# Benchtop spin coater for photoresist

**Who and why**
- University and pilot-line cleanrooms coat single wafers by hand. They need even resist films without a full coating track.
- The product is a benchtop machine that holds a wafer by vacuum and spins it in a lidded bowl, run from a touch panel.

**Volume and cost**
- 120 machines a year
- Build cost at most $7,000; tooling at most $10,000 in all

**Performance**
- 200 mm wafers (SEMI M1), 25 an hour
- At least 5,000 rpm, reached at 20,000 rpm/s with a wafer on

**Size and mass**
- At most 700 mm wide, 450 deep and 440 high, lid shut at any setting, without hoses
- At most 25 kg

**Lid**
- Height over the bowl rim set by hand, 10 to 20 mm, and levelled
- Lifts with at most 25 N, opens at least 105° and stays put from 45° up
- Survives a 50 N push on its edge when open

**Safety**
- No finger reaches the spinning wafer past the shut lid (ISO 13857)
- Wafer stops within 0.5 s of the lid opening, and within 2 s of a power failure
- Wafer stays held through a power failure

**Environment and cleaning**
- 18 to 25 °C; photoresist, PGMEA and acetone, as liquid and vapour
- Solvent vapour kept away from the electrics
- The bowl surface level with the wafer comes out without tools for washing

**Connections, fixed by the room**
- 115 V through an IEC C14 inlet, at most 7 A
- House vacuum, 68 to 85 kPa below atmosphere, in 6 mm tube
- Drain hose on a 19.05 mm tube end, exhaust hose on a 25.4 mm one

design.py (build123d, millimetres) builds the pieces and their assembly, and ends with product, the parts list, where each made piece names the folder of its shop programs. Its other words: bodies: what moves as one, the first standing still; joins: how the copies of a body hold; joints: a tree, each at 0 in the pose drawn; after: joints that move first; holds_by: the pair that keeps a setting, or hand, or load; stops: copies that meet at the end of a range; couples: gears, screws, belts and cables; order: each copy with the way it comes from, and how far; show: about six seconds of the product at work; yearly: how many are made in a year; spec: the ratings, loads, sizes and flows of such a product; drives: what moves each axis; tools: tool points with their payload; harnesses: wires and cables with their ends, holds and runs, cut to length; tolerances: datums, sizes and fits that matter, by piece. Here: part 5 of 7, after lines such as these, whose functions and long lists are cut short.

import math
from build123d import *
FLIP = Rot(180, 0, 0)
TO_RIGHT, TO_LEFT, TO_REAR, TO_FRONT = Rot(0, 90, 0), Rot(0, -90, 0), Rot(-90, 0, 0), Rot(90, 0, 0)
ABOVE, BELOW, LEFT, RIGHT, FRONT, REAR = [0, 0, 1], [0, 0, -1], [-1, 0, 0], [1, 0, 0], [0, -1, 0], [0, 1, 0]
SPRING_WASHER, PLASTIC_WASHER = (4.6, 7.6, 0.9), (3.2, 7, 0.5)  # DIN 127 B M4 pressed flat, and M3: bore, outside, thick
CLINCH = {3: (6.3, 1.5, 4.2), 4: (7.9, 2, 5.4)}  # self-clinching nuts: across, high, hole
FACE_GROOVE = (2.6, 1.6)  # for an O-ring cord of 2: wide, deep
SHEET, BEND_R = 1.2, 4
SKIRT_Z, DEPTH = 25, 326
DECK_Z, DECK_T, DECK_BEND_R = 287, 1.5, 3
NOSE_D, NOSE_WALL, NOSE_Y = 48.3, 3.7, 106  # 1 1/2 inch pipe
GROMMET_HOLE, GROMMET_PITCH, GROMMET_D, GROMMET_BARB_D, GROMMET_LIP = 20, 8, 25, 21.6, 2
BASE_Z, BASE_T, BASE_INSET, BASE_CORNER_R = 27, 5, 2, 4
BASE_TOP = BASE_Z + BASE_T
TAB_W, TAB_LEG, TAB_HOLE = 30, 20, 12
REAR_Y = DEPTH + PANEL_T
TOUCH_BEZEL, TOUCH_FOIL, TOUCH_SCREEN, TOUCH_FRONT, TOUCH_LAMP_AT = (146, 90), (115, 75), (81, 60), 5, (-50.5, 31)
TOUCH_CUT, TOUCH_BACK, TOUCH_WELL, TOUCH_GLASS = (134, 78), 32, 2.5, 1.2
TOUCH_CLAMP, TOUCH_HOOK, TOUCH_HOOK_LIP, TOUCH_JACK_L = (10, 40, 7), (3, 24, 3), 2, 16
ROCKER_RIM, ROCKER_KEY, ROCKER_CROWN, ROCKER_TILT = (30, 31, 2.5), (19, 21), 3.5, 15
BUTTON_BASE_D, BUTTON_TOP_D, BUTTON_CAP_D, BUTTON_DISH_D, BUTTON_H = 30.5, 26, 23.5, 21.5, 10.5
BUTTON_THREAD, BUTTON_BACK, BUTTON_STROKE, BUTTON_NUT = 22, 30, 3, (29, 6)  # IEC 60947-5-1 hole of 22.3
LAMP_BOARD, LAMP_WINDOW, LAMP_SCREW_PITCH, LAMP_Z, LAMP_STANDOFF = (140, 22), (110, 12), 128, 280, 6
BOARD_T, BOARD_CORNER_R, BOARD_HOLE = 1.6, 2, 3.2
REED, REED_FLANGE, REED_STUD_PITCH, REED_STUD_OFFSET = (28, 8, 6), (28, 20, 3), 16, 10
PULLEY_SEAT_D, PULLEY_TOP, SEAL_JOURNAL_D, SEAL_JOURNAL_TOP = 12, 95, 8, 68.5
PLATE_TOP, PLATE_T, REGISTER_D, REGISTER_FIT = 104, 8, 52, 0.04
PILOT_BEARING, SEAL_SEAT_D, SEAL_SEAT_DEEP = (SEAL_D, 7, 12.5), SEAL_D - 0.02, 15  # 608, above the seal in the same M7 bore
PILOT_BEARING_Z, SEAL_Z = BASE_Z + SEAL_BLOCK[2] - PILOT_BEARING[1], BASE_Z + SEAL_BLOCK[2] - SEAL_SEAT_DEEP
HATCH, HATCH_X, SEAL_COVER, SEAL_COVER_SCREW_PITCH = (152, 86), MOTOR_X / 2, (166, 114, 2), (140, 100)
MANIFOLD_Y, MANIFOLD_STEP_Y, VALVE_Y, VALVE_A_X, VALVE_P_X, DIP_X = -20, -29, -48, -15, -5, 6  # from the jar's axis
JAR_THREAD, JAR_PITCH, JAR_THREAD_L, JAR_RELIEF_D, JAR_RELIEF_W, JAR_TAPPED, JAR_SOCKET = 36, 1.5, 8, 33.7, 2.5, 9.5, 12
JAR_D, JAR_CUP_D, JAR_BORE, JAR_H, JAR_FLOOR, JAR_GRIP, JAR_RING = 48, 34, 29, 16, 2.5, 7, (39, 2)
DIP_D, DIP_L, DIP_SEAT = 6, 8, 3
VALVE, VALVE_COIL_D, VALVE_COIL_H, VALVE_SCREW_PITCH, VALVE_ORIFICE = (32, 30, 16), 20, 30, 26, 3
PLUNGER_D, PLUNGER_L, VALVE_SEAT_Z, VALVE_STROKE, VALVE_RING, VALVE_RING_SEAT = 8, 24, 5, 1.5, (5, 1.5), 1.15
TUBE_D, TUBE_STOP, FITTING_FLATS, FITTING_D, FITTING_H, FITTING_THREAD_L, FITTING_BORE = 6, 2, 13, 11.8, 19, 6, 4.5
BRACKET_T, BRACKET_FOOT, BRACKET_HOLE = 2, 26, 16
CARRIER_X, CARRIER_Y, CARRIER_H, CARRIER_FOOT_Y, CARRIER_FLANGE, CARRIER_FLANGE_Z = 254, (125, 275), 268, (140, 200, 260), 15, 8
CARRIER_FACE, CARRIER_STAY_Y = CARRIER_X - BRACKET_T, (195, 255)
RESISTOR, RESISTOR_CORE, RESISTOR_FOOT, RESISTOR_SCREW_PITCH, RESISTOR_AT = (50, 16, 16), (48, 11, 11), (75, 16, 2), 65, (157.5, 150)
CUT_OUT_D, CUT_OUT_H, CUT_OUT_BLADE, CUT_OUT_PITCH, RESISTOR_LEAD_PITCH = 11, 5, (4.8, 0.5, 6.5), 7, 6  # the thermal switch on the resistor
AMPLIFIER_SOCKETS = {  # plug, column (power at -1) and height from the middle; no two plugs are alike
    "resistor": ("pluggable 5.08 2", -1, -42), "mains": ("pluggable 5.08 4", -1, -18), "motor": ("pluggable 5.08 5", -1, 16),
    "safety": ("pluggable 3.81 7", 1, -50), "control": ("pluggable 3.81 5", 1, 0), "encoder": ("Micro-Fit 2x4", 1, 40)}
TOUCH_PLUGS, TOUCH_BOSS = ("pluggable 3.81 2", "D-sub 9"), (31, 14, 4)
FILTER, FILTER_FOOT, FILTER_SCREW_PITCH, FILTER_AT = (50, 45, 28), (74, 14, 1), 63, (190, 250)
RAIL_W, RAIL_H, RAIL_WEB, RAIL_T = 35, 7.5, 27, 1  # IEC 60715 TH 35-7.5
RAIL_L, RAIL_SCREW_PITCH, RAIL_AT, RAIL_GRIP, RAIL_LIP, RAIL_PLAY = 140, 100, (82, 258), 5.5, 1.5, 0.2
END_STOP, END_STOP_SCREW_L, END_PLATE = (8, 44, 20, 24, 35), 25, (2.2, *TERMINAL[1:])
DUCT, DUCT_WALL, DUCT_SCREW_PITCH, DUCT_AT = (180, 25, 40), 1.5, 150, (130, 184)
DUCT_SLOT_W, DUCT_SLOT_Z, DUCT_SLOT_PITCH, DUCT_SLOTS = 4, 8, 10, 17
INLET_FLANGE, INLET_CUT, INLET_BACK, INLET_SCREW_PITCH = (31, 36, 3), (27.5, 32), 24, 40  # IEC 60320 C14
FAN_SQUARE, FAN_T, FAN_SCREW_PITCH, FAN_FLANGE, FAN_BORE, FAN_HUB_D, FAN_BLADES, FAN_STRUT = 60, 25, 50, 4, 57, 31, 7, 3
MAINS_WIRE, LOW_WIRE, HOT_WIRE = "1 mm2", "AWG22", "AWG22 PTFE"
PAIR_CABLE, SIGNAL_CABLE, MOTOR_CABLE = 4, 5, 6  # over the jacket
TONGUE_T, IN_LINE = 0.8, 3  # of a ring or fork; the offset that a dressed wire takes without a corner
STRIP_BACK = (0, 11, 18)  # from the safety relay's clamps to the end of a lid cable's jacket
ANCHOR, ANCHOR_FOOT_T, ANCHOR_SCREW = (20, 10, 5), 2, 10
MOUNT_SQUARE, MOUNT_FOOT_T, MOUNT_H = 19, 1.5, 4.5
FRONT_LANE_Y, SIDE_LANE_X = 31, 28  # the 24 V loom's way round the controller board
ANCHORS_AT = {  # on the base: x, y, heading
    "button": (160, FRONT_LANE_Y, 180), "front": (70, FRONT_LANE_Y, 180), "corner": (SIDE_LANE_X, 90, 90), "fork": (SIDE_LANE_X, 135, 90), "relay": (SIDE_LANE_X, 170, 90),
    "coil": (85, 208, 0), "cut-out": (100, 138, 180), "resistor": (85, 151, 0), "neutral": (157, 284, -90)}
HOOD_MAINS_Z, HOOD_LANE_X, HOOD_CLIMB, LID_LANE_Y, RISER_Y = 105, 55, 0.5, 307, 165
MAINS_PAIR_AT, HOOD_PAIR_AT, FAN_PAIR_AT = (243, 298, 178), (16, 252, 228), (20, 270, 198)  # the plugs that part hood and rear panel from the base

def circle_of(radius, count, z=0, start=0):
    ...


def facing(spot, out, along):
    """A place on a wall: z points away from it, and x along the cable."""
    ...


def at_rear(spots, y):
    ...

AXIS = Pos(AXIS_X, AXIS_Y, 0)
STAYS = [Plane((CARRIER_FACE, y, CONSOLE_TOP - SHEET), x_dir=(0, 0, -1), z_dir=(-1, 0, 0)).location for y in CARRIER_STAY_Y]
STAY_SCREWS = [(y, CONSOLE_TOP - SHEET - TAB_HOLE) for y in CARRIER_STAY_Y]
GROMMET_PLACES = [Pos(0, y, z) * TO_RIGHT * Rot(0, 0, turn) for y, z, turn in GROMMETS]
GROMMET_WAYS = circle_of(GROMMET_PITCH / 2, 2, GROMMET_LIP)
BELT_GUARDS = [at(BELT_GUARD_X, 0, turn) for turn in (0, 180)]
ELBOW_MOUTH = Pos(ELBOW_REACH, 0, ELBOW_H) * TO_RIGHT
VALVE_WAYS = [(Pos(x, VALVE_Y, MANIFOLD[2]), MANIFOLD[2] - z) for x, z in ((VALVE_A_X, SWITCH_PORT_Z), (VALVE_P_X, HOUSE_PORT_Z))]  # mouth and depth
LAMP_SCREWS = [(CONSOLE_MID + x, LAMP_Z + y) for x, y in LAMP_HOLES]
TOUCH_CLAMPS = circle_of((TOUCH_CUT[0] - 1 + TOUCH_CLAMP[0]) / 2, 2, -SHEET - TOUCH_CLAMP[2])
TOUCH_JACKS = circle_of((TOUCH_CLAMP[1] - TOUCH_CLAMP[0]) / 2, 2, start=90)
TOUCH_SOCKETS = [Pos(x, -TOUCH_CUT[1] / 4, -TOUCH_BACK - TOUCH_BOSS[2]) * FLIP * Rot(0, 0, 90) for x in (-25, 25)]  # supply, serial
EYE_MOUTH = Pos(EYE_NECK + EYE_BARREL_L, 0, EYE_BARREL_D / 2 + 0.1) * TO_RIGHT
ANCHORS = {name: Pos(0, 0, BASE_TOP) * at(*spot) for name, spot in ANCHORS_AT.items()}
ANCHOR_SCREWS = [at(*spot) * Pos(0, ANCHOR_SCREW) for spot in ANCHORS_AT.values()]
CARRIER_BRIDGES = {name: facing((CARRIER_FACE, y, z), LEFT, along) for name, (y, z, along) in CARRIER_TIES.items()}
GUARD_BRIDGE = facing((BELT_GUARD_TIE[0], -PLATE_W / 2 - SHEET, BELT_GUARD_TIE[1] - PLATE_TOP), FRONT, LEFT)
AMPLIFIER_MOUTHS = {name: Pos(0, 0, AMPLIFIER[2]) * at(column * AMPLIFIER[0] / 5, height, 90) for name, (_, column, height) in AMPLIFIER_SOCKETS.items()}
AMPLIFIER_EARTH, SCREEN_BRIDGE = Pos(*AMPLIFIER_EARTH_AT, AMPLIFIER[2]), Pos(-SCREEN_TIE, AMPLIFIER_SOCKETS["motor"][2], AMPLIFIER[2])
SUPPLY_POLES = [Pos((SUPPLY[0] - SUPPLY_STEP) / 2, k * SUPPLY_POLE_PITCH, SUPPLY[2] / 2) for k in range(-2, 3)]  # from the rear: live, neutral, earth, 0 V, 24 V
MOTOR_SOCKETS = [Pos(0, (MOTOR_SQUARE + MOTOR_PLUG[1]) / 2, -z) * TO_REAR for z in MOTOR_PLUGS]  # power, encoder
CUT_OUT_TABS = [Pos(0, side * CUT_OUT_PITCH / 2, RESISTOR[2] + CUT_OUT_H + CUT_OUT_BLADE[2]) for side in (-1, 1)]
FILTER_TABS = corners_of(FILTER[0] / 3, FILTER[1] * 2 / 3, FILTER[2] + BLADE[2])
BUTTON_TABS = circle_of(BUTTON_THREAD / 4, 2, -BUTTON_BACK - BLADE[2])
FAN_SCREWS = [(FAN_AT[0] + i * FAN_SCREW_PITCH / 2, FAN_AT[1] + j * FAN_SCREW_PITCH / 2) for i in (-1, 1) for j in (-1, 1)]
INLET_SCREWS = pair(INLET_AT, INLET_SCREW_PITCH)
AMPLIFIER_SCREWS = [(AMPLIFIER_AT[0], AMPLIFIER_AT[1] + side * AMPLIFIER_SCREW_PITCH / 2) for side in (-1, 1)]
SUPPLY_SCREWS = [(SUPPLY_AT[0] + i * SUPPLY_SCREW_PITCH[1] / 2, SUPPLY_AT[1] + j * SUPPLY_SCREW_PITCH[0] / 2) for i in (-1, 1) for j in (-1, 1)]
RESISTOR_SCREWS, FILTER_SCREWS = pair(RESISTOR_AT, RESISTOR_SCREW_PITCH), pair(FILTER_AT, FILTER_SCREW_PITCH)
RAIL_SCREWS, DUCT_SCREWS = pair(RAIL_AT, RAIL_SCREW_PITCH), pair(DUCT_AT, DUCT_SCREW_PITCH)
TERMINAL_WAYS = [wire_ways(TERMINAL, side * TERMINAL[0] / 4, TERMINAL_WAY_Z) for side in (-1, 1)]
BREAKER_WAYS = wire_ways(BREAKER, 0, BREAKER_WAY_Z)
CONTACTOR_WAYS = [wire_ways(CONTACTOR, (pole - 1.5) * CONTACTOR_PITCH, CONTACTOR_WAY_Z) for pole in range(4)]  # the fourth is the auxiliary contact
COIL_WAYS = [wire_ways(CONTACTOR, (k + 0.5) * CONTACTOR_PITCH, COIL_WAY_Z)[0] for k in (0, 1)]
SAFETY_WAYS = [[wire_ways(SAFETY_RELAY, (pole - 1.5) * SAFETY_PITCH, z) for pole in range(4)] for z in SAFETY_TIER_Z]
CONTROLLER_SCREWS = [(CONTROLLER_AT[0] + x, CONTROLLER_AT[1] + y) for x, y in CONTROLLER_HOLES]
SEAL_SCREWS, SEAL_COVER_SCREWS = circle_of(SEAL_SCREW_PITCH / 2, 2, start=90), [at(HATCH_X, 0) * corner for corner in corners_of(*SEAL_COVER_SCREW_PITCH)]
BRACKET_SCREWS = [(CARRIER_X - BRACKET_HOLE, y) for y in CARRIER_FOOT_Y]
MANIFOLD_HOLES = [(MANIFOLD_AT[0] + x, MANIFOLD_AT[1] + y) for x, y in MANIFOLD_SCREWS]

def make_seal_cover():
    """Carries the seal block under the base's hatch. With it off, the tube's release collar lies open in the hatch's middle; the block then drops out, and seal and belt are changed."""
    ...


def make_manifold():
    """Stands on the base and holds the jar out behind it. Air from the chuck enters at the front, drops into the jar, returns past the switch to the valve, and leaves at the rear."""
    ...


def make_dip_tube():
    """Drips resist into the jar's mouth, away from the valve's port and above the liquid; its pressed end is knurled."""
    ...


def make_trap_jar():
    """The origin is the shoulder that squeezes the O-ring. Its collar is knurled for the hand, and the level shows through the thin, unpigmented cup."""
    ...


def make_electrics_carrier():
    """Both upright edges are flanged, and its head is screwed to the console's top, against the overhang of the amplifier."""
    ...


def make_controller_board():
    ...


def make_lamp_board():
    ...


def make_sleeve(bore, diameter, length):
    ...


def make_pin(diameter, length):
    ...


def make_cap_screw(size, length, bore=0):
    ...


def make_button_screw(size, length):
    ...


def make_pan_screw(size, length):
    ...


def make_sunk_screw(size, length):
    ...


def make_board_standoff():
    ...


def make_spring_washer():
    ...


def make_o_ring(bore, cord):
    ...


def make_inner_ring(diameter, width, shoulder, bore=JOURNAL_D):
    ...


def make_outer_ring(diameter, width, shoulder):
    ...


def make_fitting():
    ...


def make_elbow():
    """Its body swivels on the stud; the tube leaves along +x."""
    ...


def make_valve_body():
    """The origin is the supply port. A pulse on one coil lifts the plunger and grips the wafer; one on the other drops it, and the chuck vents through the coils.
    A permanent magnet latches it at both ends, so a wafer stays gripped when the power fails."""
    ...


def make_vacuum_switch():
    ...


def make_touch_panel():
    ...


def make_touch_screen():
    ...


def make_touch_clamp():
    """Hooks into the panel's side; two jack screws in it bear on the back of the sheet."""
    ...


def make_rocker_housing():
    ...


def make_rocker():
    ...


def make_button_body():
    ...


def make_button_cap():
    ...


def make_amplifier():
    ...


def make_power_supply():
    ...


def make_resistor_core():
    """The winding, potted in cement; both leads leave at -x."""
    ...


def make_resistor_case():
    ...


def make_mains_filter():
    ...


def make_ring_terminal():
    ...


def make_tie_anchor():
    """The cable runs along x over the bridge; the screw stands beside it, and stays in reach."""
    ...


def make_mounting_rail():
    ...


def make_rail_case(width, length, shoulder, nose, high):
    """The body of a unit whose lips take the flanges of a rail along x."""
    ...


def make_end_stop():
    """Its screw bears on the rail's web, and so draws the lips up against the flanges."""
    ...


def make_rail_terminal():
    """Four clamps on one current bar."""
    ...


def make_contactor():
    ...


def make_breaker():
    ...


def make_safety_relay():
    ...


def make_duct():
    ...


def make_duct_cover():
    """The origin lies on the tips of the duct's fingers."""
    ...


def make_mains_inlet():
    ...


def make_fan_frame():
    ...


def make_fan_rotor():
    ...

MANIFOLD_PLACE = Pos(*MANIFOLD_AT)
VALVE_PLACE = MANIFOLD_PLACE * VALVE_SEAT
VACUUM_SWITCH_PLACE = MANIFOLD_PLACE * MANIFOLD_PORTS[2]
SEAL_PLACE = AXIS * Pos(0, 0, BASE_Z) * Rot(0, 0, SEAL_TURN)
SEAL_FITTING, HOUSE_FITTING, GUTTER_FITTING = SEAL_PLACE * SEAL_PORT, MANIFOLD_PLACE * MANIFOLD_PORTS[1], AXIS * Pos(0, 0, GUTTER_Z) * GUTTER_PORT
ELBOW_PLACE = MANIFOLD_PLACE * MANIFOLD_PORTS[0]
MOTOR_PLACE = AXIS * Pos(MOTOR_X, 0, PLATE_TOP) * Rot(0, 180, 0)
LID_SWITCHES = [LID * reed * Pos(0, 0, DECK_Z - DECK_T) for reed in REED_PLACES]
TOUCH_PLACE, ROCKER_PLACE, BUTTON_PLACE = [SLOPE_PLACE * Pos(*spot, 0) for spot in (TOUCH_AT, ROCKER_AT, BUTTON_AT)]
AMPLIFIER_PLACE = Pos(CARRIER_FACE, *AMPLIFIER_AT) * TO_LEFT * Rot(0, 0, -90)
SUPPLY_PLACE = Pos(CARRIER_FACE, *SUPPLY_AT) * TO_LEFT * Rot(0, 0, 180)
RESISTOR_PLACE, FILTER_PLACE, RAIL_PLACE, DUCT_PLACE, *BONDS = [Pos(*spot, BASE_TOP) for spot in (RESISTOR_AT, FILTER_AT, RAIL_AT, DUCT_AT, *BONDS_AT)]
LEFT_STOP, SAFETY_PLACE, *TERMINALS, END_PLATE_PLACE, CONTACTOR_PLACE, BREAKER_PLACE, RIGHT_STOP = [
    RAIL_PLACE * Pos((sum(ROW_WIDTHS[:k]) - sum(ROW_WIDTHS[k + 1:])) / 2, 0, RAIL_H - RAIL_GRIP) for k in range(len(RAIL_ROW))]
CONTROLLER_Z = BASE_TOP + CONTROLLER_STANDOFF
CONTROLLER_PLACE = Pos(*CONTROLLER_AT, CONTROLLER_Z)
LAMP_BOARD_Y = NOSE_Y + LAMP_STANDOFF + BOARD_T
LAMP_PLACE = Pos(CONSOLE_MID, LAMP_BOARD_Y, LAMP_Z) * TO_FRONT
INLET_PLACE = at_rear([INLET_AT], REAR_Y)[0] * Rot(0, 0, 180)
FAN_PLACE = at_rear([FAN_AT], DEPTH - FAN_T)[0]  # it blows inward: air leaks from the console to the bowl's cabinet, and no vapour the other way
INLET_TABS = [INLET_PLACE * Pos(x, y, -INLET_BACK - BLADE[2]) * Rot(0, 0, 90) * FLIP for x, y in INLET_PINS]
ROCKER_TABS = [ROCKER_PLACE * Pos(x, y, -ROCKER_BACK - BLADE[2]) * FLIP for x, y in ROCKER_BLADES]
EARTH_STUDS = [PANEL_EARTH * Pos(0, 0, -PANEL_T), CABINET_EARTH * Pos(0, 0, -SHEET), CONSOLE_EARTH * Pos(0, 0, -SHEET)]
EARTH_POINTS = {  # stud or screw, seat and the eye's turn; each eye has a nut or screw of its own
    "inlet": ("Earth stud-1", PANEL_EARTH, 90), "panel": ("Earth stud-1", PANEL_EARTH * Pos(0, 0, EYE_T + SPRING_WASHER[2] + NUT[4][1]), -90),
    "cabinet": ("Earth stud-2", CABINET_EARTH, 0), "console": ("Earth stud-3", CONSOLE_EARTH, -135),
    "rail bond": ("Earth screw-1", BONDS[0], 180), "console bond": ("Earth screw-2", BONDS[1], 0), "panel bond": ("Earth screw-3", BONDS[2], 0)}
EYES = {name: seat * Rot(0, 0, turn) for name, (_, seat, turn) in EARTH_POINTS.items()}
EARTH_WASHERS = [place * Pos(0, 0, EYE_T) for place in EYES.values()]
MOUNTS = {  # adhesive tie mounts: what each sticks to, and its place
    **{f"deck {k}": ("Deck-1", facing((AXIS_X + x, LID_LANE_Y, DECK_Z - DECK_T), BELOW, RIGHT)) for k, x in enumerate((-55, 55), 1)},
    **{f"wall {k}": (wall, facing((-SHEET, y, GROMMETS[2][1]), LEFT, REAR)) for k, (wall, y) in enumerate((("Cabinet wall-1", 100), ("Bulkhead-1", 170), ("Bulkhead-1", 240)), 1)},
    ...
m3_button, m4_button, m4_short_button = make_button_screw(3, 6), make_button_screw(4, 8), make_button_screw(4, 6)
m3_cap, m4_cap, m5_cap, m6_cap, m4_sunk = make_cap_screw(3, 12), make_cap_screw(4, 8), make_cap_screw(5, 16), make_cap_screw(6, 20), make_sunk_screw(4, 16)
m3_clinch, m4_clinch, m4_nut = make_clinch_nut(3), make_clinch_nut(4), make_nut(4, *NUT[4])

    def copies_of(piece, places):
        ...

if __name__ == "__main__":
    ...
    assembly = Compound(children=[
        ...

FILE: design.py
        AXIS * Pos(0, 0, PILOT_BEARING_Z) * make_inner_ring(*PILOT_BEARING, SEAL_JOURNAL_D),  # Pilot bearing inner ring-1
        AXIS * Pos(0, 0, PILOT_BEARING_Z) * make_outer_ring(*PILOT_BEARING),  # Pilot bearing outer ring-1
        AXIS * Pos(0, 0, BASE_Z) * make_seal_cover(),  # Seal cover-1
        *copies_of(m4_button, [SEAL_PLACE * screw * Pos(0, 0, -SEAL_COVER[2]) * FLIP for screw in SEAL_SCREWS]),  # Seal block screw
        *copies_of(m4_button, [AXIS * screw * Pos(0, 0, BASE_Z - SEAL_COVER[2]) * FLIP for screw in SEAL_COVER_SCREWS]),  # Seal cover screw
        MANIFOLD_PLACE * make_manifold(),  # Manifold-1
        *copies_of(make_button_screw(4, 12), [Pos(x, y, BASE_Z) * FLIP for x, y in MANIFOLD_HOLES]),  # Manifold screw
        MANIFOLD_PLACE * Pos(DIP_X, 0, JAR_SOCKET + DIP_SEAT - DIP_L) * make_dip_tube(),  # Dip tube-1
        MANIFOLD_PLACE * make_trap_jar(),  # Trap jar-1
        MANIFOLD_PLACE * Pos(0, 0, FACE_GROOVE[1] / 2) * make_o_ring(*JAR_RING),  # Jar O-ring-1
        VALVE_PLACE * make_valve_body(),  # Vacuum valve body-1
        VALVE_PLACE * Pos(0, 0, VALVE_SEAT_Z) * make_pin(PLUNGER_D, PLUNGER_L),  # Vacuum valve plunger-1
        *copies_of(make_o_ring(*VALVE_RING), [MANIFOLD_PLACE * mouth * Pos(0, 0, VALVE_RING_SEAT / 2) for mouth, _ in VALVE_WAYS]),  # Valve O-ring
        *copies_of(make_cap_screw(3, 25), [VALVE_PLACE * place for place in circle_of(VALVE_SCREW_PITCH / 2, 2, VALVE[2])]),  # Valve screw
        VACUUM_SWITCH_PLACE * make_vacuum_switch(),  # Vacuum switch-1
        *copies_of(make_fitting(), [SEAL_FITTING, HOUSE_FITTING, GUTTER_FITTING]),  # Tube fitting
        ELBOW_PLACE * make_elbow(),  # Tube elbow-1
        Pos(CARRIER_X, CARRIER_Y[0], BASE_TOP) * make_electrics_carrier(),  # Electrics carrier-1
        *copies_of(m4_cap, [Pos(x, y, BASE_TOP + BRACKET_T) for x, y in BRACKET_SCREWS]),  # Bracket screw
        *copies_of(m4_clinch, [Pos(CARRIER_X, y, z) * TO_RIGHT for y, z in STAY_SCREWS]),  # Stay nut
        *copies_of(m4_cap, [stay * Pos(TAB_HOLE, 0, DECK_T) for stay in STAYS]),  # Stay screw
        AMPLIFIER_PLACE * make_amplifier(),  # Servo amplifier-1
        *copies_of(m4_clinch, [Pos(CARRIER_X, y, z) * TO_RIGHT for y, z in AMPLIFIER_SCREWS]),  # Amplifier nut
        *copies_of(m4_cap, [Pos(CARRIER_FACE - 3, y, z) * TO_LEFT for y, z in AMPLIFIER_SCREWS]),  # Amplifier screw
        SUPPLY_PLACE * make_power_supply(),  # Power supply-1
        *copies_of(m3_button, [Pos(CARRIER_X, y, z) * TO_RIGHT for y, z in SUPPLY_SCREWS]),  # Supply screw
        RESISTOR_PLACE * make_resistor_case(),  # Braking resistor-1
        RESISTOR_PLACE * make_resistor_core(),  # Braking resistor core-1
        *copies_of(m3_button, [Pos(x, y, BASE_TOP + RESISTOR_FOOT[2]) for x, y in RESISTOR_SCREWS]),  # Resistor screw
        FILTER_PLACE * make_mains_filter(),  # Mains filter-1
        *copies_of(m4_short_button, [Pos(x, y, BASE_TOP + FILTER_FOOT[2]) for x, y in FILTER_SCREWS]),  # Filter screw
        RAIL_PLACE * make_mounting_rail(),  # Mounting rail-1
        *copies_of(m4_short_button, [Pos(x, y, BASE_TOP + RAIL_T) for x, y in RAIL_SCREWS]),  # Rail screw
        *copies_of(make_end_stop(), [LEFT_STOP, RIGHT_STOP]),  # End stop
        *copies_of(make_pan_screw(3, END_STOP_SCREW_L), [stop * Pos(0, 0, RAIL_GRIP - RAIL_H + RAIL_T + END_STOP_SCREW_L) for stop in (LEFT_STOP, RIGHT_STOP)]),  # End stop screw
        TERMINALS[0] * make_rail_terminal(),  # Earth terminal-1
        *copies_of(make_rail_terminal(), TERMINALS[1:]),  # Mains terminal
        END_PLATE_PLACE * make_rail_case(*END_PLATE),  # End plate-1
        CONTACTOR_PLACE * make_contactor(),  # Contactor-1
        BREAKER_PLACE * make_breaker(),  # Circuit breaker-1
        SAFETY_PLACE * make_safety_relay(),  # Safety relay-1
        DUCT_PLACE * make_duct(),  # Wiring duct-1
        *copies_of(m4_short_button, [Pos(x, y, BASE_TOP + DUCT_WALL) for x, y in DUCT_SCREWS]),  # Duct screw
        DUCT_PLACE * Pos(0, 0, DUCT[2]) * make_duct_cover(),  # Duct cover-1
        CONTROLLER_PLACE * make_controller_board(),  # Controller board-1
        *copies_of(make_board_standoff(), [Pos(x, y, BASE_TOP) for x, y in CONTROLLER_SCREWS]),  # Controller standoff
        *copies_of(m3_button, [Pos(x, y, CONTROLLER_Z + BOARD_T) for x, y in CONTROLLER_SCREWS]),  # Controller screw
        LAMP_PLACE * make_lamp_board(),  # Lamp board-1
        *copies_of(make_sleeve(3, CLINCH[3][2], LAMP_STANDOFF), at_rear(LAMP_SCREWS, NOSE_Y)),  # Lamp standoff
        *copies_of(m3_button, at_rear(LAMP_SCREWS, LAMP_BOARD_Y)),  # Lamp screw
        TOUCH_PLACE * make_touch_panel(),  # Touch panel-1
        TOUCH_PLACE * Pos(0, 0, TOUCH_FRONT - TOUCH_WELL) * make_touch_screen(),  # Touch screen-1
        *copies_of(make_touch_clamp(), [TOUCH_PLACE * place for place in TOUCH_CLAMPS]),  # Touch panel clamp
        *copies_of(make_cap_screw(4, TOUCH_JACK_L), [TOUCH_PLACE * place * jack * Pos(0, 0, TOUCH_CLAMP[2] - TOUCH_JACK_L) * FLIP for place in TOUCH_CLAMPS for jack in TOUCH_JACKS]),  # Jack screw
        ROCKER_PLACE * make_rocker_housing(),  # Power switch housing-1
        ROCKER_PLACE * Rot(-ROCKER_TILT, 0, 0) * make_rocker(),  # Power switch rocker-1
        BUTTON_PLACE * make_button_body(),  # Start button body-1
        BUTTON_PLACE * Pos(0, 0, BUTTON_H) * make_button_cap(),  # Start button cap-1
        BUTTON_PLACE * Pos(0, 0, -SHEET) * FLIP * make_sleeve(BUTTON_THREAD, *BUTTON_NUT),  # Start button nut-1
        INLET_PLACE * make_mains_inlet(),  # Mains inlet-1
        *copies_of(m3_clinch, [place * FLIP for place in at_rear(INLET_SCREWS, DEPTH)]),  # Inlet nut
        *copies_of(make_sunk_screw(3, 8), at_rear(INLET_SCREWS, REAR_Y + INLET_FLANGE[2])),  # Inlet screw
        FAN_PLACE * make_fan_frame(),  # Fan frame-1
        FAN_PLACE * make_fan_rotor(),  # Fan rotor-1
        *copies_of(make_button_screw(4, 10), at_rear(FAN_SCREWS, REAR_Y)),  # Fan screw, thread lock
        *copies_of(m4_nut, [place * FLIP for place in at_rear(FAN_SCREWS, DEPTH - FAN_FLANGE)]),  # Fan nut
        *copies_of(make_pin(4, 15), EARTH_STUDS),  # Earth stud
        *copies_of(make_ring_terminal(), EYES.values()),  # Ring terminal
        *copies_of(make_spring_washer(), EARTH_WASHERS),  # Earth washer
        *copies_of(m4_nut, [washer * Pos(0, 0, SPRING_WASHER[2]) for washer in EARTH_WASHERS[:-len(BONDS)]]),  # Earth nut
        *copies_of(m4_cap, [washer * Pos(0, 0, SPRING_WASHER[2]) for washer in EARTH_WASHERS[-len(BONDS):]]),  # Earth screw
        *copies_of(make_tie_anchor(), ANCHORS.values()),  # Cable tie anchor
        *copies_of(m4_button, [screw * Pos(0, 0, BASE_TOP + ANCHOR_FOOT_T) for screw in ANCHOR_SCREWS]),  # Cable clip screw
    ])


def named(piece, count, first=1):
    return [f"{piece}-{k}" for k in range(first, first + count)]


def point(place, x=0, y=0, z=0):
    return [round(v, 3) for v in (place * Pos(x, y, z)).position]


def way(place, x=0, y=0, z=1):
    return [round(v, 6) for v in (place * Pos(x, y, z)).position - place.position]


def made(name, material, finish, **more):
    return {name: {"folder": name.lower().replace(" ", "_"), "material": material, "finish": finish, **more}}


def bought(name, material, finish, grams, **more):
    return {"bought": name, "material": material, "finish": finish, "grams": grams, **more}


def standard(name, *pieces, **more):
    return {piece: {"bought": name, "material": "stainless steel 304", "finish": "stainless steel", **more} for piece in pieces}


def thread(male, diameter, pitch, start, end, place=Pos()):
    return {"male": male, "d": diameter, "pitch": pitch, "from": point(place, z=start), "to": point(place, z=end)}


def seat(diameter, z, size, **more):
    """The tolerance of a round face about the piece's z axis."""
    return {"at": [0, diameter / 2, z], "size": size, **more}


def put(copies, side=None, travel=30, **more):
    return {"put": [copies] if isinstance(copies, str) else copies, **({"from": side, "travel": travel} if side else {}), **more}


def copy_of(piece, table, name):
    return f"{piece}-{list(table).index(name) + 1}"


def earth_steps(name):
    """Eye, spring washer, and the nut or screw."""
    post = EARTH_POINTS[name][0]
    fastener = post if post.startswith("Earth screw") else copy_of("Earth nut", EYES, name)
    return [put(copy, way(EYES[name])) for copy in (copy_of("Ring terminal", EYES, name), copy_of("Earth washer", EYES, name), fastener)]


def mount_steps(*walls, onward=()):
    return [put(copy_of("Cable tie mount", MOUNTS, name), path=[way(place, z=2 * MOUNT_H), *onward]) for name, (wall, place) in MOUNTS.items() if wall in walls]


# Ends, holds and runs of the harnesses


def plug(on, by, mouth, **more):
    """It comes out along the mouth's z, and its pins count along x."""
    return {"on": on, "by": by, "at": point(mouth), "out": way(mouth), "row": way(mouth, 1, 0, 0), **more}


def wire_ends(on, by, pins, **more):
    """Single terminals side by side; pins gives each one's name and place. A blade's width lies along x."""
    middle, first = sum((place.position for place in pins.values()), Vector()) / len(pins), next(iter(pins.values()))
    return {"on": on, "by": by, "at": point(Pos(middle)), "out": way(first), "row": way(first, 1, 0, 0), "pins": {pin: point(place) for pin, place in pins.items()}, **more}


def inline(by, spot, out, row, mates, **more):
    return {"by": by, "at": spot, "out": out, "row": row, "mates": mates, **more}


def header(ref, **more):
    return {"board": "Controller board-1", "ref": ref, **more}


def amplifier_plug(name, **more):
    return plug("Servo amplifier-1", AMPLIFIER_SOCKETS[name][0], AMPLIFIER_PLACE * AMPLIFIER_MOUTHS[name], **more)

def lugs(on, by, seats):
    """Rings or forks under a unit's own screws, whose heads face left; the wires leave downward."""
    return wire_ends(on, by, seats, out=BELOW, row=LEFT)


def supply_poles(names, first=0):
    return lugs("Power supply-1", "fork M3.5", {name: SUPPLY_PLACE * SUPPLY_POLES[pole] for pole, name in enumerate(names, first)})


def terminal(net, clamp, side, **more):
    """Clamp 0 is the left one, side 0 the front; each takes one wire."""
    k = ("PE", "N", "L").index(net)
    return plug(("Earth terminal-1", *named("Mains terminal", 2))[k], "ferrule", TERMINALS[k] * TERMINAL_WAYS[clamp][side], **more)


def contactor_pole(pole, side):
    return plug("Contactor-1", "ferrule", CONTACTOR_PLACE * CONTACTOR_WAYS[pole][side])


def breaker_pole(side):
    return plug("Circuit breaker-1", "ferrule", BREAKER_PLACE * BREAKER_WAYS[side])


def relay_clamps(tier, side, clamps, first=0, **more):
    return wire_ends("Safety relay-1", "ferrule", {name: SAFETY_PLACE * SAFETY_WAYS[tier][pole][side] for pole, name in enumerate(clamps, first)}, **more)


def filter_blades(side, **more):
    """The load side is 0, the line side 1."""
    return wire_ends("Mains filter-1", "spade 6.3", {"N": FILTER_PLACE * FILTER_TABS[side], "L": FILTER_PLACE * FILTER_TABS[2 + side]}, **more)


def eye(name, **more):
    return plug(EARTH_POINTS[name][0], "ring M4", EYES[name] * EYE_MOUTH, row=way(EYES[name]), drawn=copy_of("Ring terminal", EYES, name), **more)


def tie(copy, seat, bundle, aside=0, **more):
    """A bundle of this diameter lies on the seat, along its x."""
    return {"tie": copy, "at": point(seat, 0, aside, bundle / 2), "along": way(seat, 1, 0, 0), **more}


def on_anchor(name, bundle):
    return tie(copy_of("Cable tie anchor", ANCHORS, name), ANCHORS[name] * Pos(0, 0, ANCHOR[2]), bundle)


def on_mount(name, bundle, **more):
    return tie(copy_of("Cable tie mount", MOUNTS, name), MOUNTS[name][1] * Pos(0, 0, MOUNT_H), bundle, **more)


def on_carrier(name, bundle):
    return tie("Electrics carrier-1", CARRIER_BRIDGES[name], bundle)


def in_grommet(k, bore):
    copy = ("Motor grommet-1", *named("Grommet", 2))[k]
    return {"by": copy, "at": point(GROMMET_PLACES[k] * GROMMET_WAYS[bore], z=-GROMMET_LIP - SHEET / 2), "along": RIGHT, "after": copy}


def vacuum_holds(bore):
    """The valve's cable lies above the vacuum switch's: on the belt guard, in the grommet and on the bulkhead."""
    aside = (0.5 - bore) * PAIR_CABLE
    return {"guard": tie("Belt guard-2", AXIS * Pos(0, 0, PLATE_TOP) * BELT_GUARDS[1] * GUARD_BRIDGE, PAIR_CABLE, aside), "grommet": in_grommet(1, bore), "bulkhead": on_mount("vacuum", PAIR_CABLE, aside=aside)}


def breakout(spot, along):
    return {"at": spot, "along": along}


def covered(cover, *via):
    return {"via": via, "cover": cover}


def dressed(nodes, start, length, end, *steps, **more):
    """A wire bent by hand into straight runs. Each step names the coordinates that change up to the next corner; the last corner is in line with the end."""
    corners = [nodes[start]["at"]]
    for step in steps:
        corners.append([step.get(letter, value) for letter, value in zip("xyz", corners[-1])])
    mouth, out = Vector(nodes[end]["at"]), Vector(nodes[end].get("out") or nodes[end]["along"])
    last = point(Pos(mouth + out * out.dot(Vector(corners[-1]) - mouth)))
    return {"via": [start, length, *corners[1:], *([last] if math.dist(last, corners[-1]) > IN_LINE else []), end], "dressed": True, **more}


def ducted(nodes, start, length, end, level, entry, outlet, *steps, **more):
    """From the front of a unit on the rail into the duct's slot at x = entry, and on a level of its own to the slot at x = outlet."""
    z = BASE_TOP + DUCT_SLOT_Z + 3 * level
    along = [dict(y=DUCT_AT[1]), dict(x=outlet)] if outlet != entry else []
    return dressed(nodes, start, length, end, dict(y=nodes[start]["at"][1] - 8), dict(x=entry, y=DUCT_AT[1] + 18, z=z), *along, *steps, **more)


def mains(net, start, end, amps=0):
    colour = {"L": "black", "N": "white", "P": "green-yellow"}[net[0]]
    return [net, start, end, f"{MAINS_WIRE} {colour}", amps]


def link(name, after, net, amps, start, length, end, *steps):
    """One dressed mains wire; each end is called after the piece that it sits on."""
    ends = {node["on"].rpartition("-")[0].lower(): node for node in (start, end)}
    first, last = ends
    return {"name": name, "after": after, "ends": ends, "runs": [dressed(ends, first, length, last, *steps)], "wires": [mains(net, f"{first}.1", f"{last}.1", amps)]}


def lead(name, after, kind, diameter, ends, holds, via, cores=None):
    """One cable or tube from the first end to the second."""
    start, end = ends
    return {"name": name, "after": after, "ends": ends, "holds": holds, "runs": [[start, *via, end]],
            "cables": [{"kind": kind, "d": diameter, "from": start, "to": end, **({"cores": cores} if cores else {})}]}


def lid_channel(k, mounts, *via):
    """A lid switch's own cable, under the deck to the top grommet and down the bulkhead; its jacket ends above the safety relay's rear clamps."""
    clamps = {f"S{k + 1}1": "brown", f"S{k + 1}2": "blue"}
    relay = relay_clamps(2, 1, clamps, 2 - 2 * k, after=CABINET_ON)
    ends = {"switch": plug(f"Lid switch-{k + 1}", "lead", LID_SWITCHES[k] * circle_of(REED[0] / 2, 2, -REED[2] / 2)[k] * TO_RIGHT),
            "strip": {"by": "strip", "at": point(Pos(relay["at"]), *STRIP_BACK), "along": BELOW}, "relay": relay}
    holds = {**{name: on_mount(name, PAIR_CABLE) for name in mounts}, "grommet": in_grommet(2, 1 - k), "drop": on_mount("lid drop", PAIR_CABLE, aside=(k - 0.5) * PAIR_CABLE)}
    return {"name": f"Lid switch {k + 1}", "after": "Grommet-2", "ends": ends, "holds": holds, "runs": [["switch", *via, "strip"], ["strip", 22, "relay"]],
            "cables": [{"kind": "2x0.25 PUR cable", "d": PAIR_CABLE, "from": "switch", "to": "strip", "cores": [[clamp, pin, clamp, colour, 0.02] for pin, (clamp, colour) in zip("12", clamps.items())]}],
            "wires": [[clamp, f"strip.{clamp}", f"relay.{clamp}", f"0.25 mm2 {colour}", 0.02] for clamp, colour in clamps.items()]}


def bow(start, end):
    """Points of the arc on which a tube leaves the mouth start and turns back into line with the mouth end, changing height evenly on the way."""
    heading, rise = Vector(way(start)), end.position - start.position
    radius, sweep = rise.Y / (1 + heading.X), heading.get_angle(Vector(LEFT))
    return [point(Pos(start.position + (heading - heading.rotate(Axis.Z, sweep * k / 6)).rotate(Axis.Z, 90) * radius), z=rise.Z * k / 6) for k in range(1, 7)]


# The steps after which wires are laid and plugged
BOARD_ON, UNITS_ON, DUCT_SHUT, CABINET_ON, HOOD_FITTED, HOOD_ON, PANEL_FITTED, PANEL_ON = (
    "Controller screw-1", "Supply screw-1", "Duct cover-1", "Tab screw-1", "Earth nut-4", "Earth screw-2", "Fan screw, thread lock-1", "@console back")
AMPLIFIER_AMPS, CONTROL_AMPS, SUPPLY_AMPS = 4.4, 0.2, 1
MAINS_AMPS = round(AMPLIFIER_AMPS + CONTROL_AMPS + SUPPLY_AMPS, 1)
IN_DUCT = {"in": "Wiring duct-1"}
BY_LENGTH = "a marker sleeve, and a branch that is cut to reach its own header"
SEAL_MOUTH, TRAP_MOUTH = SEAL_FITTING * Pos(0, 0, FITTING_H), ELBOW_PLACE * ELBOW_MOUTH

SWITCHED_ENDS = {"filter": filter_blades(0), "pair": inline("Mini-Fit 1x4", MAINS_PAIR_AT, BELOW, RIGHT, "Hood mains.pair", after=HOOD_ON), "L": terminal("L", 1, 0), "N": terminal("N", 1, 0)}
SWITCHED_HOLDS = {"fork": breakout((232, 235, 52), REAR), "carrier": on_carrier("rocker", 7)}
AMPLIFIER_ENDS = {"L": contactor_pole(1, 0), "N": contactor_pole(2, 0), "LC": terminal("L", 0, 0), "NC": terminal("N", 0, 0), "amplifier": amplifier_plug("mains")}
AMPLIFIER_HOLDS = {"fork": breakout((50, 160, 105), ABOVE)}
AMPLIFIER_EARTH_ENDS = {"rail": terminal("PE", 0, 0), "amplifier": lugs("Servo amplifier-1", "ring M4", {"PE": AMPLIFIER_PLACE * AMPLIFIER_EARTH})}
SUPPLY_ENDS = {"breaker": breaker_pole(0), "rail N": terminal("N", 0, 1), "rail PE": terminal("PE", 1, 0), "supply": supply_poles(("L", "N", "PE"))}
SUPPLY_HOLDS = {"base": on_anchor("neutral", 2.6), "fork": breakout((210, 212, 61), REAR), "carrier": on_carrier("supply", 6)}

HARNESSES = [
    {"name": "Inlet", "after": PANEL_FITTED,
     "ends": {"inlet": wire_ends("Mains inlet-1", "spade 6.3", dict(zip("LN", INLET_TABS))), "filter": filter_blades(1, after=PANEL_ON)},
     "runs": [covered("sleeve", "inlet", 148, (186, 268, 115), (195, 272, 142), (210, 262, 135), (198, 262, 105), "filter")],
     "wires": [mains(f"{pole}_INLET", f"inlet.{pole}", f"filter.{pole}", MAINS_AMPS) for pole in "LN"]},
    {"name": "Switched mains", "after": UNITS_ON, "ends": SWITCHED_ENDS, "holds": SWITCHED_HOLDS,
     "runs": [covered("sleeve", "filter", 95, (205, 243, 98), (235, 260, 98), "carrier", 64, "pair"), covered("twisted", "fork", 84, (243, 261, 75), "carrier"),
              ducted(SWITCHED_ENDS | SWITCHED_HOLDS, "L", 238, "fork", 2, 80, 200, dict(y=216), **IN_DUCT), ducted(SWITCHED_ENDS | SWITCHED_HOLDS, "N", 257, "fork", 3, 60, 200, dict(y=216), **IN_DUCT)],
     "wires": [mains("L_FILTERED", "filter.L", "pair.1", MAINS_AMPS), mains("N_FILTERED", "filter.N", "pair.2", MAINS_AMPS), mains("L", "pair.3", "L.1", MAINS_AMPS), mains("N", "pair.4", "N.1", MAINS_AMPS)]},
    {"name": "Hood mains", "after": HOOD_FITTED,
     "ends": {"rocker": wire_ends("Power switch housing-1", "spade 6.3", dict(zip(("2a", "1a", "2", "1"), ROCKER_TABS))),
              "pair": inline("Mini-Fit 1x4", MAINS_PAIR_AT, ABOVE, RIGHT, "Switched mains.pair", after=HOOD_ON)},
     "holds": {name: on_mount(name, 7) for name in MOUNTS if name.startswith(("apron", "side"))},
     "runs": [covered("sleeve", "rocker", 142, (35, 83, 145), (36, 58, 122), (42, 25, 108), "apron 1", 91, "apron 2", 91, "apron 3", 72,
                      "side 1", 112, "side 2", 112, "side 3", 105, (268, 293, 238), (247, 299, 222), "pair")],
     "wires": [mains(net, f"pair.{pin}", f"rocker.{blade}", MAINS_AMPS) for pin, (net, blade) in enumerate((("L_FILTERED", "1"), ("N_FILTERED", "2"), ("L", "1a"), ("N", "2a")), 1)]},
    link("Contactor live", UNITS_ON, "L", AMPLIFIER_AMPS, terminal("L", 1, 1), 40, contactor_pole(1, 1), dict(y=300)),
    link("Contactor neutral", UNITS_ON, "N", AMPLIFIER_AMPS, terminal("N", 1, 1), 73, contactor_pole(2, 1), dict(y=291), dict(y=306, z=68)),
    link("Breaker live", UNITS_ON, "L", SUPPLY_AMPS, terminal("L", 0, 1), 94, breaker_pole(1), dict(y=314)),
    {"name": "Amplifier mains", "after": UNITS_ON, "ends": AMPLIFIER_ENDS, "holds": AMPLIFIER_HOLDS,
     "runs": [*[ducted(AMPLIFIER_ENDS | AMPLIFIER_HOLDS, start, length, "fork", level, entry, outlet, dict(y=y), dict(z=78), dict(x=50, y=160, z=98))
                for start, length, level, entry, outlet, y in (("L", 135, 7, 100, 70, 163), ("N", 154, 6, 110, 60, 163), ("LC", 124, 5, 70, 70, 159), ("NC", 122, 4, 60, 60, 159))],
              covered("sleeve", "fork", 54, "amplifier")],
     "wires": [mains("L_DRIVE", "L.1", "amplifier.1", AMPLIFIER_AMPS), mains("N_DRIVE", "N.1", "amplifier.2", AMPLIFIER_AMPS),
               mains("L", "LC.1", "amplifier.3", CONTROL_AMPS), mains("N", "NC.1", "amplifier.4", CONTROL_AMPS)]},
    {"name": "Supply mains", "after": UNITS_ON, "ends": SUPPLY_ENDS, "holds": SUPPLY_HOLDS,
     "runs": [ducted(SUPPLY_ENDS | SUPPLY_HOLDS, "breaker", 129, "fork", 7, 130, 210, dict(y=198), **IN_DUCT),
              ducted(SUPPLY_ENDS | SUPPLY_HOLDS, "rail PE", 229, "fork", 8, 50, 210, dict(y=198), dict(y=207, z=61), **IN_DUCT),
              dressed(SUPPLY_ENDS | SUPPLY_HOLDS, "rail N", 152, "base", dict(y=318), dict(x=136), dict(x=ANCHORS_AT["neutral"][0], y=296, z=38.3)),
              dressed(SUPPLY_HOLDS, "base", 188, "fork", dict(y=236), dict(x=150, y=203, z=58), dict(y=DUCT_AT[1]), dict(x=210), dict(y=198), dict(y=207, z=61)),
              covered("sleeve", "fork", 72, "carrier", 48, "supply")],
     "wires": [mains("L_SUPPLY", "breaker.1", "supply.L", SUPPLY_AMPS), mains("N", "rail N.1", "supply.N", SUPPLY_AMPS), mains("PE", "rail PE.1", "supply.PE")]},
    link("Inlet earth", PANEL_FITTED, "PE", 0, plug("Mains inlet-1", "spade 6.3", INLET_TABS[2]), 92, eye("inlet"), dict(y=276), dict(x=165, z=126)),
    link("Panel earth", PANEL_FITTED, "PE", 0, eye("panel"), 157, eye("panel bond", after=PANEL_ON), dict(z=72), dict(x=215, y=310)),
    link("Rail earth", UNITS_ON, "PE", 0, eye("rail bond"), 68, terminal("PE", 1, 1), dict(x=terminal("PE", 1, 1)["at"][0])),
    link("Cabinet earth", CABINET_ON, "PE", 0, eye("cabinet"), 97, terminal("PE", 0, 1), dict(z=76), dict(x=12, y=316, z=56)),
    link("Console earth", HOOD_FITTED, "PE", 0, eye("console"), 113, eye("console bond", after=HOOD_ON), dict(x=258, z=83), dict(x=232, y=312, z=78), dict(z=58), dict(x=256, y=314)),
    {"name": "Amplifier earth", "after": UNITS_ON, "ends": AMPLIFIER_EARTH_ENDS,
     "runs": [ducted(AMPLIFIER_EARTH_ENDS, "rail", 144, "amplifier", 1, 50, 80, dict(y=158), dict(z=80))], "wires": [mains("PE", "rail.1", "amplifier.PE")]},
    {"name": "Braking resistor", "after": UNITS_ON,
     "ends": {"resistor": plug("Braking resistor core-1", "lead", RESISTOR_PLACE * facing((-RESISTOR[0] / 2, 0, RESISTOR[2] / 2), LEFT, REAR), pitch=RESISTOR_LEAD_PITCH), "amplifier": amplifier_plug("resistor")},
     "holds": {"base": on_anchor("resistor", 4.6)}, "runs": [covered("twisted", "resistor", 48, (108, 151, 43), "base", 112, (62, 150, 60), (58, 151, 110), "amplifier")],
     "wires": [[net, f"resistor.{pin}", f"amplifier.{pin}", "AWG18 silicone 600 V brown", 1] for pin, net in enumerate(("BRAKE+", "BRAKE-"), 1)]},
    lead("Motor", CABINET_ON, "4x0.5 screened PUR cable 600 V", MOTOR_CABLE,
         {"motor": plug("Motor case-1", "M12 power 4", MOTOR_PLACE * MOTOR_SOCKETS[0]), "amplifier": amplifier_plug("motor", exit=REAR, fitted_in_place=True)},
         {"grommet": in_grommet(0, 0), "plate": tie("Servo amplifier-1", AMPLIFIER_PLACE * SCREEN_BRIDGE, MOTOR_CABLE)}, [112, "grommet", 146, (58, 276, 171), "plate", 33],
         [["U", "1", "1", "brown", 2.8], ["V", "2", "2", "black", 2.8], ["W", "3", "3", "grey", 2.8], ["PE", "4", "4", "green-yellow", 0]]),
    lead("Encoder", CABINET_ON, "6x0.14 screened PUR cable, twisted pairs", SIGNAL_CABLE,
         {"encoder": plug("Motor case-1", "M12 8", MOTOR_PLACE * MOTOR_SOCKETS[1]), "amplifier": amplifier_plug("encoder")},
         {"grommet": in_grommet(0, 1), "bulkhead": on_mount("encoder", SIGNAL_CABLE)}, [114, "grommet", 125, (22, 283, 175), (32, 260, 177), (26, 238, 178), (12, 216, 180), "bulkhead", 101, (21, 169, 185)],
         [[net, pin, pin, colour, amps] for pin, (net, colour, amps) in zip("123456", (
             ("ENCODER_5V", "brown", 0.15), ("ENCODER_0V", "white", 0.15), ("CLOCK+", "green", 0.02), ("CLOCK-", "yellow", 0.02), ("DATA+", "grey", 0.02), ("DATA-", "pink", 0.02)))]),
    {"name": "24 V feed", "after": UNITS_ON, "ends": {"supply": supply_poles(("0V", "24V"), 3), "board": header("J1")},
     "holds": {"high": on_carrier("24 V high", 3.6), "low": on_carrier("24 V low", 3.6)},
     "runs": [["supply", 48, "high"], covered("twisted", "high", 76, "low", 116, (230, 126, 66), (185, 123, 76), "board")],
     "wires": [["GND", "supply.0V", "board.1", "AWG20 violet", 0.93], ["VIN", "supply.24V", "board.2", "AWG20 red", 0.93]]},
    {"name": "Control loom", "after": BOARD_ON,
     "ends": {"panel": header("J3", keyed=BY_LENGTH), "serial": header("J4"), "fan": header("J6", keyed=BY_LENGTH), "lamp": header("J7", keyed=BY_LENGTH), "button": header("J10", keyed=BY_LENGTH),
              "contactor": header("J11", keyed=BY_LENGTH), "safety": header("J12"), "relay": relay_clamps(0, 0, ("A1", "A2", "Y32", "13")),
              "coil": wire_ends("Contactor-1", "ferrule", {f"A{k}": CONTACTOR_PLACE * mouth for k, mouth in enumerate(COIL_WAYS, 1)}),
              "cut-out": wire_ends("Braking resistor-1", "spade 4.8", {pin: RESISTOR_PLACE * blade for pin, blade in zip("12", CUT_OUT_TABS)}),
              "hood pair": inline("Micro-Fit 1x10", HOOD_PAIR_AT, FRONT, ABOVE, "Hood signals.pair", after=HOOD_ON),
              "fan pair": inline("JST SM 2", FAN_PAIR_AT, FRONT, ABOVE, "Fan.pair", after=PANEL_ON)},
     "holds": {**{f"{name} tie": on_anchor(name, bundle) for name, bundle in (("button", 2.6), ("front", 6.4), ("corner", 7.4), ("fork", 8.4), ("relay", 4.4), ("coil", 2), ("cut-out", 2))},
               **{f"{name} tie": on_mount(name, 8, after=CABINET_ON) for name in ("riser", "pairs")}},
     "runs": [["button", 76, (188, 55, 66), (182, 34, 46), "button tie", 91, "front tie"], ["serial", 145, (145, 43, 76), (112, 34, 48), "front tie"],
              ["panel", 65, (106, 40, 62), (92, 32, 45), "front tie"], ["contactor", 50, (90, 40, 61), (82, 32, 45), "front tie"],
              covered("braid", "front tie", 83, "corner tie", 45, "fork tie", 113, (SIDE_LANE_X, RISER_Y - 5, 75), "riser tie", 113, "pairs tie"), ["safety", 68, (52, 71, 65), (33, 72, 48), "corner tie"],
              ["lamp", 85, (72, 118, 63), (35, 118, 48), "fork tie"], ["fan", 116, (98, 117, 66), (65, 115, 64), (33, 115, 50), "fork tie"],
              ["pairs tie", 46, "hood pair"], ["pairs tie", 72, "fan pair"], ["fork tie", 36, "relay tie"], ["relay tie", 72, (30, 186, 55), (32, 184, 76), "relay"],
              ["cut-out", 95, (146, 141, 83), (122, 138, 50), "cut-out tie", 86, (60, 140, 39), "fork tie"], covered("sleeve", "relay tie", 86, (36, 201, 36), (60, 204, 36), "coil tie"), ["coil tie", 37, "coil"]],
     "wires": [["+24V", "panel.1", "hood pair.1", f"{LOW_WIRE} red", 0.13], ["GND", "panel.2", "hood pair.2", f"{LOW_WIRE} violet", 0.13],
               ["+24V", "lamp.1", "hood pair.3", f"{LOW_WIRE} red", 0.04], ["LAMP_LOW", "lamp.2", "hood pair.4", f"{LOW_WIRE} blue", 0.04],
               ["+24V", "button.1", "hood pair.5", f"{LOW_WIRE} red", 0.002], ["START_IN", "button.2", "hood pair.6", f"{LOW_WIRE} yellow", 0.002],
               ["+24V", "fan.1", "fan pair.1", f"{LOW_WIRE} red", 0.08], ["FAN_LOW", "fan.2", "fan pair.2", f"{LOW_WIRE} blue", 0.08],
               ["+24V", "contactor.1", "cut-out.1", f"{HOT_WIRE} red", 0.13], ["COIL", "cut-out.2", "coil.A1", f"{HOT_WIRE} orange", 0.13], ["CONTACTOR_LOW", "contactor.2", "coil.A2", f"{HOT_WIRE} blue", 0.13],
               ["+24V", "safety.1", "relay.A1", f"{LOW_WIRE} red", 0.08], ["LID_IN", "safety.2", "relay.Y32", f"{LOW_WIRE} yellow", 0.002],
               ["GND", "safety.3", "relay.A2", f"{LOW_WIRE} violet", 0.08], ["RUN", "safety.4", "relay.13", f"{LOW_WIRE} orange", 0.005]],
     "cables": [{"kind": "3x0.14 screened cable", "d": PAIR_CABLE, "from": "serial", "to": "hood pair",
                 "cores": [["PANEL_RX", "1", "7", "white", 0.01], ["GND", "2", "8", "brown", 0.01], ["PANEL_TX", "3", "9", "grey", 0.01]]}]},
    {"name": "Hood signals", "after": HOOD_FITTED,
     "ends": {"button": wire_ends("Start button body-1", "spade 6.3", {pin: BUTTON_PLACE * blade * FLIP for pin, blade in zip(("13", "14"), BUTTON_TABS)}),
              **{name: plug("Touch panel-1", by, TOUCH_PLACE * mouth, **more) for name, by, mouth, more in zip(("panel", "serial"), TOUCH_PLUGS, TOUCH_SOCKETS, ({}, {"exit": LEFT}))},
              "lamp": {"board": "Lamp board-1", "ref": "J1"}, "pair": inline("Micro-Fit 1x10", HOOD_PAIR_AT, REAR, ABOVE, "Control loom.hood pair", after=HOOD_ON)},
     "holds": {name: on_mount(name, bundle) for name, bundle in (("screen 1", 2.6), ("screen 2", 7), ("nose", 7), ("roof 1", 7.5), ("roof 2", 7.5))},
     "runs": [["button", 85, (238, 100, 155), "screen 1", 101, "screen 2"], ["serial", 85, "screen 2"], ["panel", 60, (118, 92, 162), "screen 2"], ["lamp", 60, "roof 1"],
              covered("braid", "screen 2", 100, (57, 110, 215), "nose", 66, "roof 1", 86, "roof 2", 130, (38, 292, 264), "pair")],
     "wires": [["+24V", "pair.1", "panel.1", f"{LOW_WIRE} red", 0.13], ["GND", "pair.2", "panel.2", f"{LOW_WIRE} violet", 0.13],
               ["+24V", "pair.3", "lamp.1", f"{LOW_WIRE} red", 0.04], ["LAMP_LOW>GND", "pair.4", "lamp.2", f"{LOW_WIRE} blue", 0.04],
               ["+24V", "pair.5", "button.13", f"{LOW_WIRE} red", 0.002], ["START_IN", "pair.6", "button.14", f"{LOW_WIRE} yellow", 0.002]],
     "cables": [{"kind": "3x0.14 screened cable", "d": PAIR_CABLE, "from": "pair", "to": "serial",  # TIA-574: the panel sends on 3 and listens on 2
                 "cores": [["PANEL_RX", "7", "3", "white", 0.01], ["GND", "8", "5", "brown", 0.01], ["PANEL_TX", "9", "2", "grey", 0.01]]}]},
    {"name": "Fan", "after": PANEL_FITTED,
     "ends": {"fan": plug("Fan frame-1", "lead", FAN_PLACE * Pos(0, FAN_SQUARE / 2, FAN_FLANGE / 2) * TO_REAR), "pair": inline("JST SM 2", FAN_PAIR_AT, REAR, ABOVE, "Control loom.fan pair", after=PANEL_ON)},
     "holds": {"panel": on_mount("fan", 3.2)}, "runs": [covered("sleeve", "fan", 96, (98, 313, 180), "panel", 143, (45, 311, 247), "pair")],
     "wires": [["+24V", "fan.1", "pair.1", "AWG24 red", 0.08], ["FAN_LOW", "fan.2", "pair.2", "AWG24 black", 0.08]]},
    lead("Amplifier control", DUCT_SHUT, "5x0.14 screened cable, twisted pairs", SIGNAL_CABLE, {"board": header("J5"), "amplifier": amplifier_plug("control")},
         {"side": on_mount("control", SIGNAL_CABLE)}, [73, "side", 146, (42, 130, 132)],
         [[net, pin, pin, colour, 0.02] for pin, net, colour in zip("12345", ("READY_IN", "+24V", "GND", "RS485_B", "RS485_A"), ("white", "brown", "grey", "yellow", "green"))]),
    {"name": "Safe torque off", "after": DUCT_SHUT,
     "ends": {"amplifier": amplifier_plug("safety"), "instant": relay_clamps(1, 0, ("Y1", "Y2", "14"), 1), "delayed": relay_clamps(2, 0, ("37", "38", "47", "48"))},
     "holds": {"fork": breakout((34, 172, 115), REAR)}, "runs": [covered("yellow sleeve", "amplifier", 52, "fork"), ["fork", 34, "instant"], ["fork", 34, "delayed"]],
     "wires": [[net, f"amplifier.{pin}", clamp, f"{LOW_WIRE} {colour}", 0.02] for pin, (net, clamp, colour) in enumerate((
         ("RUN_SAFE", "instant.14", "orange"), ("FEEDBACK+", "instant.Y1", "grey"), ("FEEDBACK-", "instant.Y2", "pink"),
         ("STO1_FEED", "delayed.37", "red"), ("STO1", "delayed.38", "yellow"), ("STO2_FEED", "delayed.47", "brown"), ("STO2", "delayed.48", "blue")), 1)]},
    lid_channel(0, ("wall 1", "wall 2", "wall 3"), 63, "wall 1", 71, "wall 2", 71, "wall 3", 80, (-22, 283, 255), "grommet", 65, (17, 303, 240), "drop", 76),
    lid_channel(1, ("deck 1", "deck 2"), 50, "deck 1", 111, "deck 2", 120, "grommet", 65, (17, 310, 240), "drop", 69),
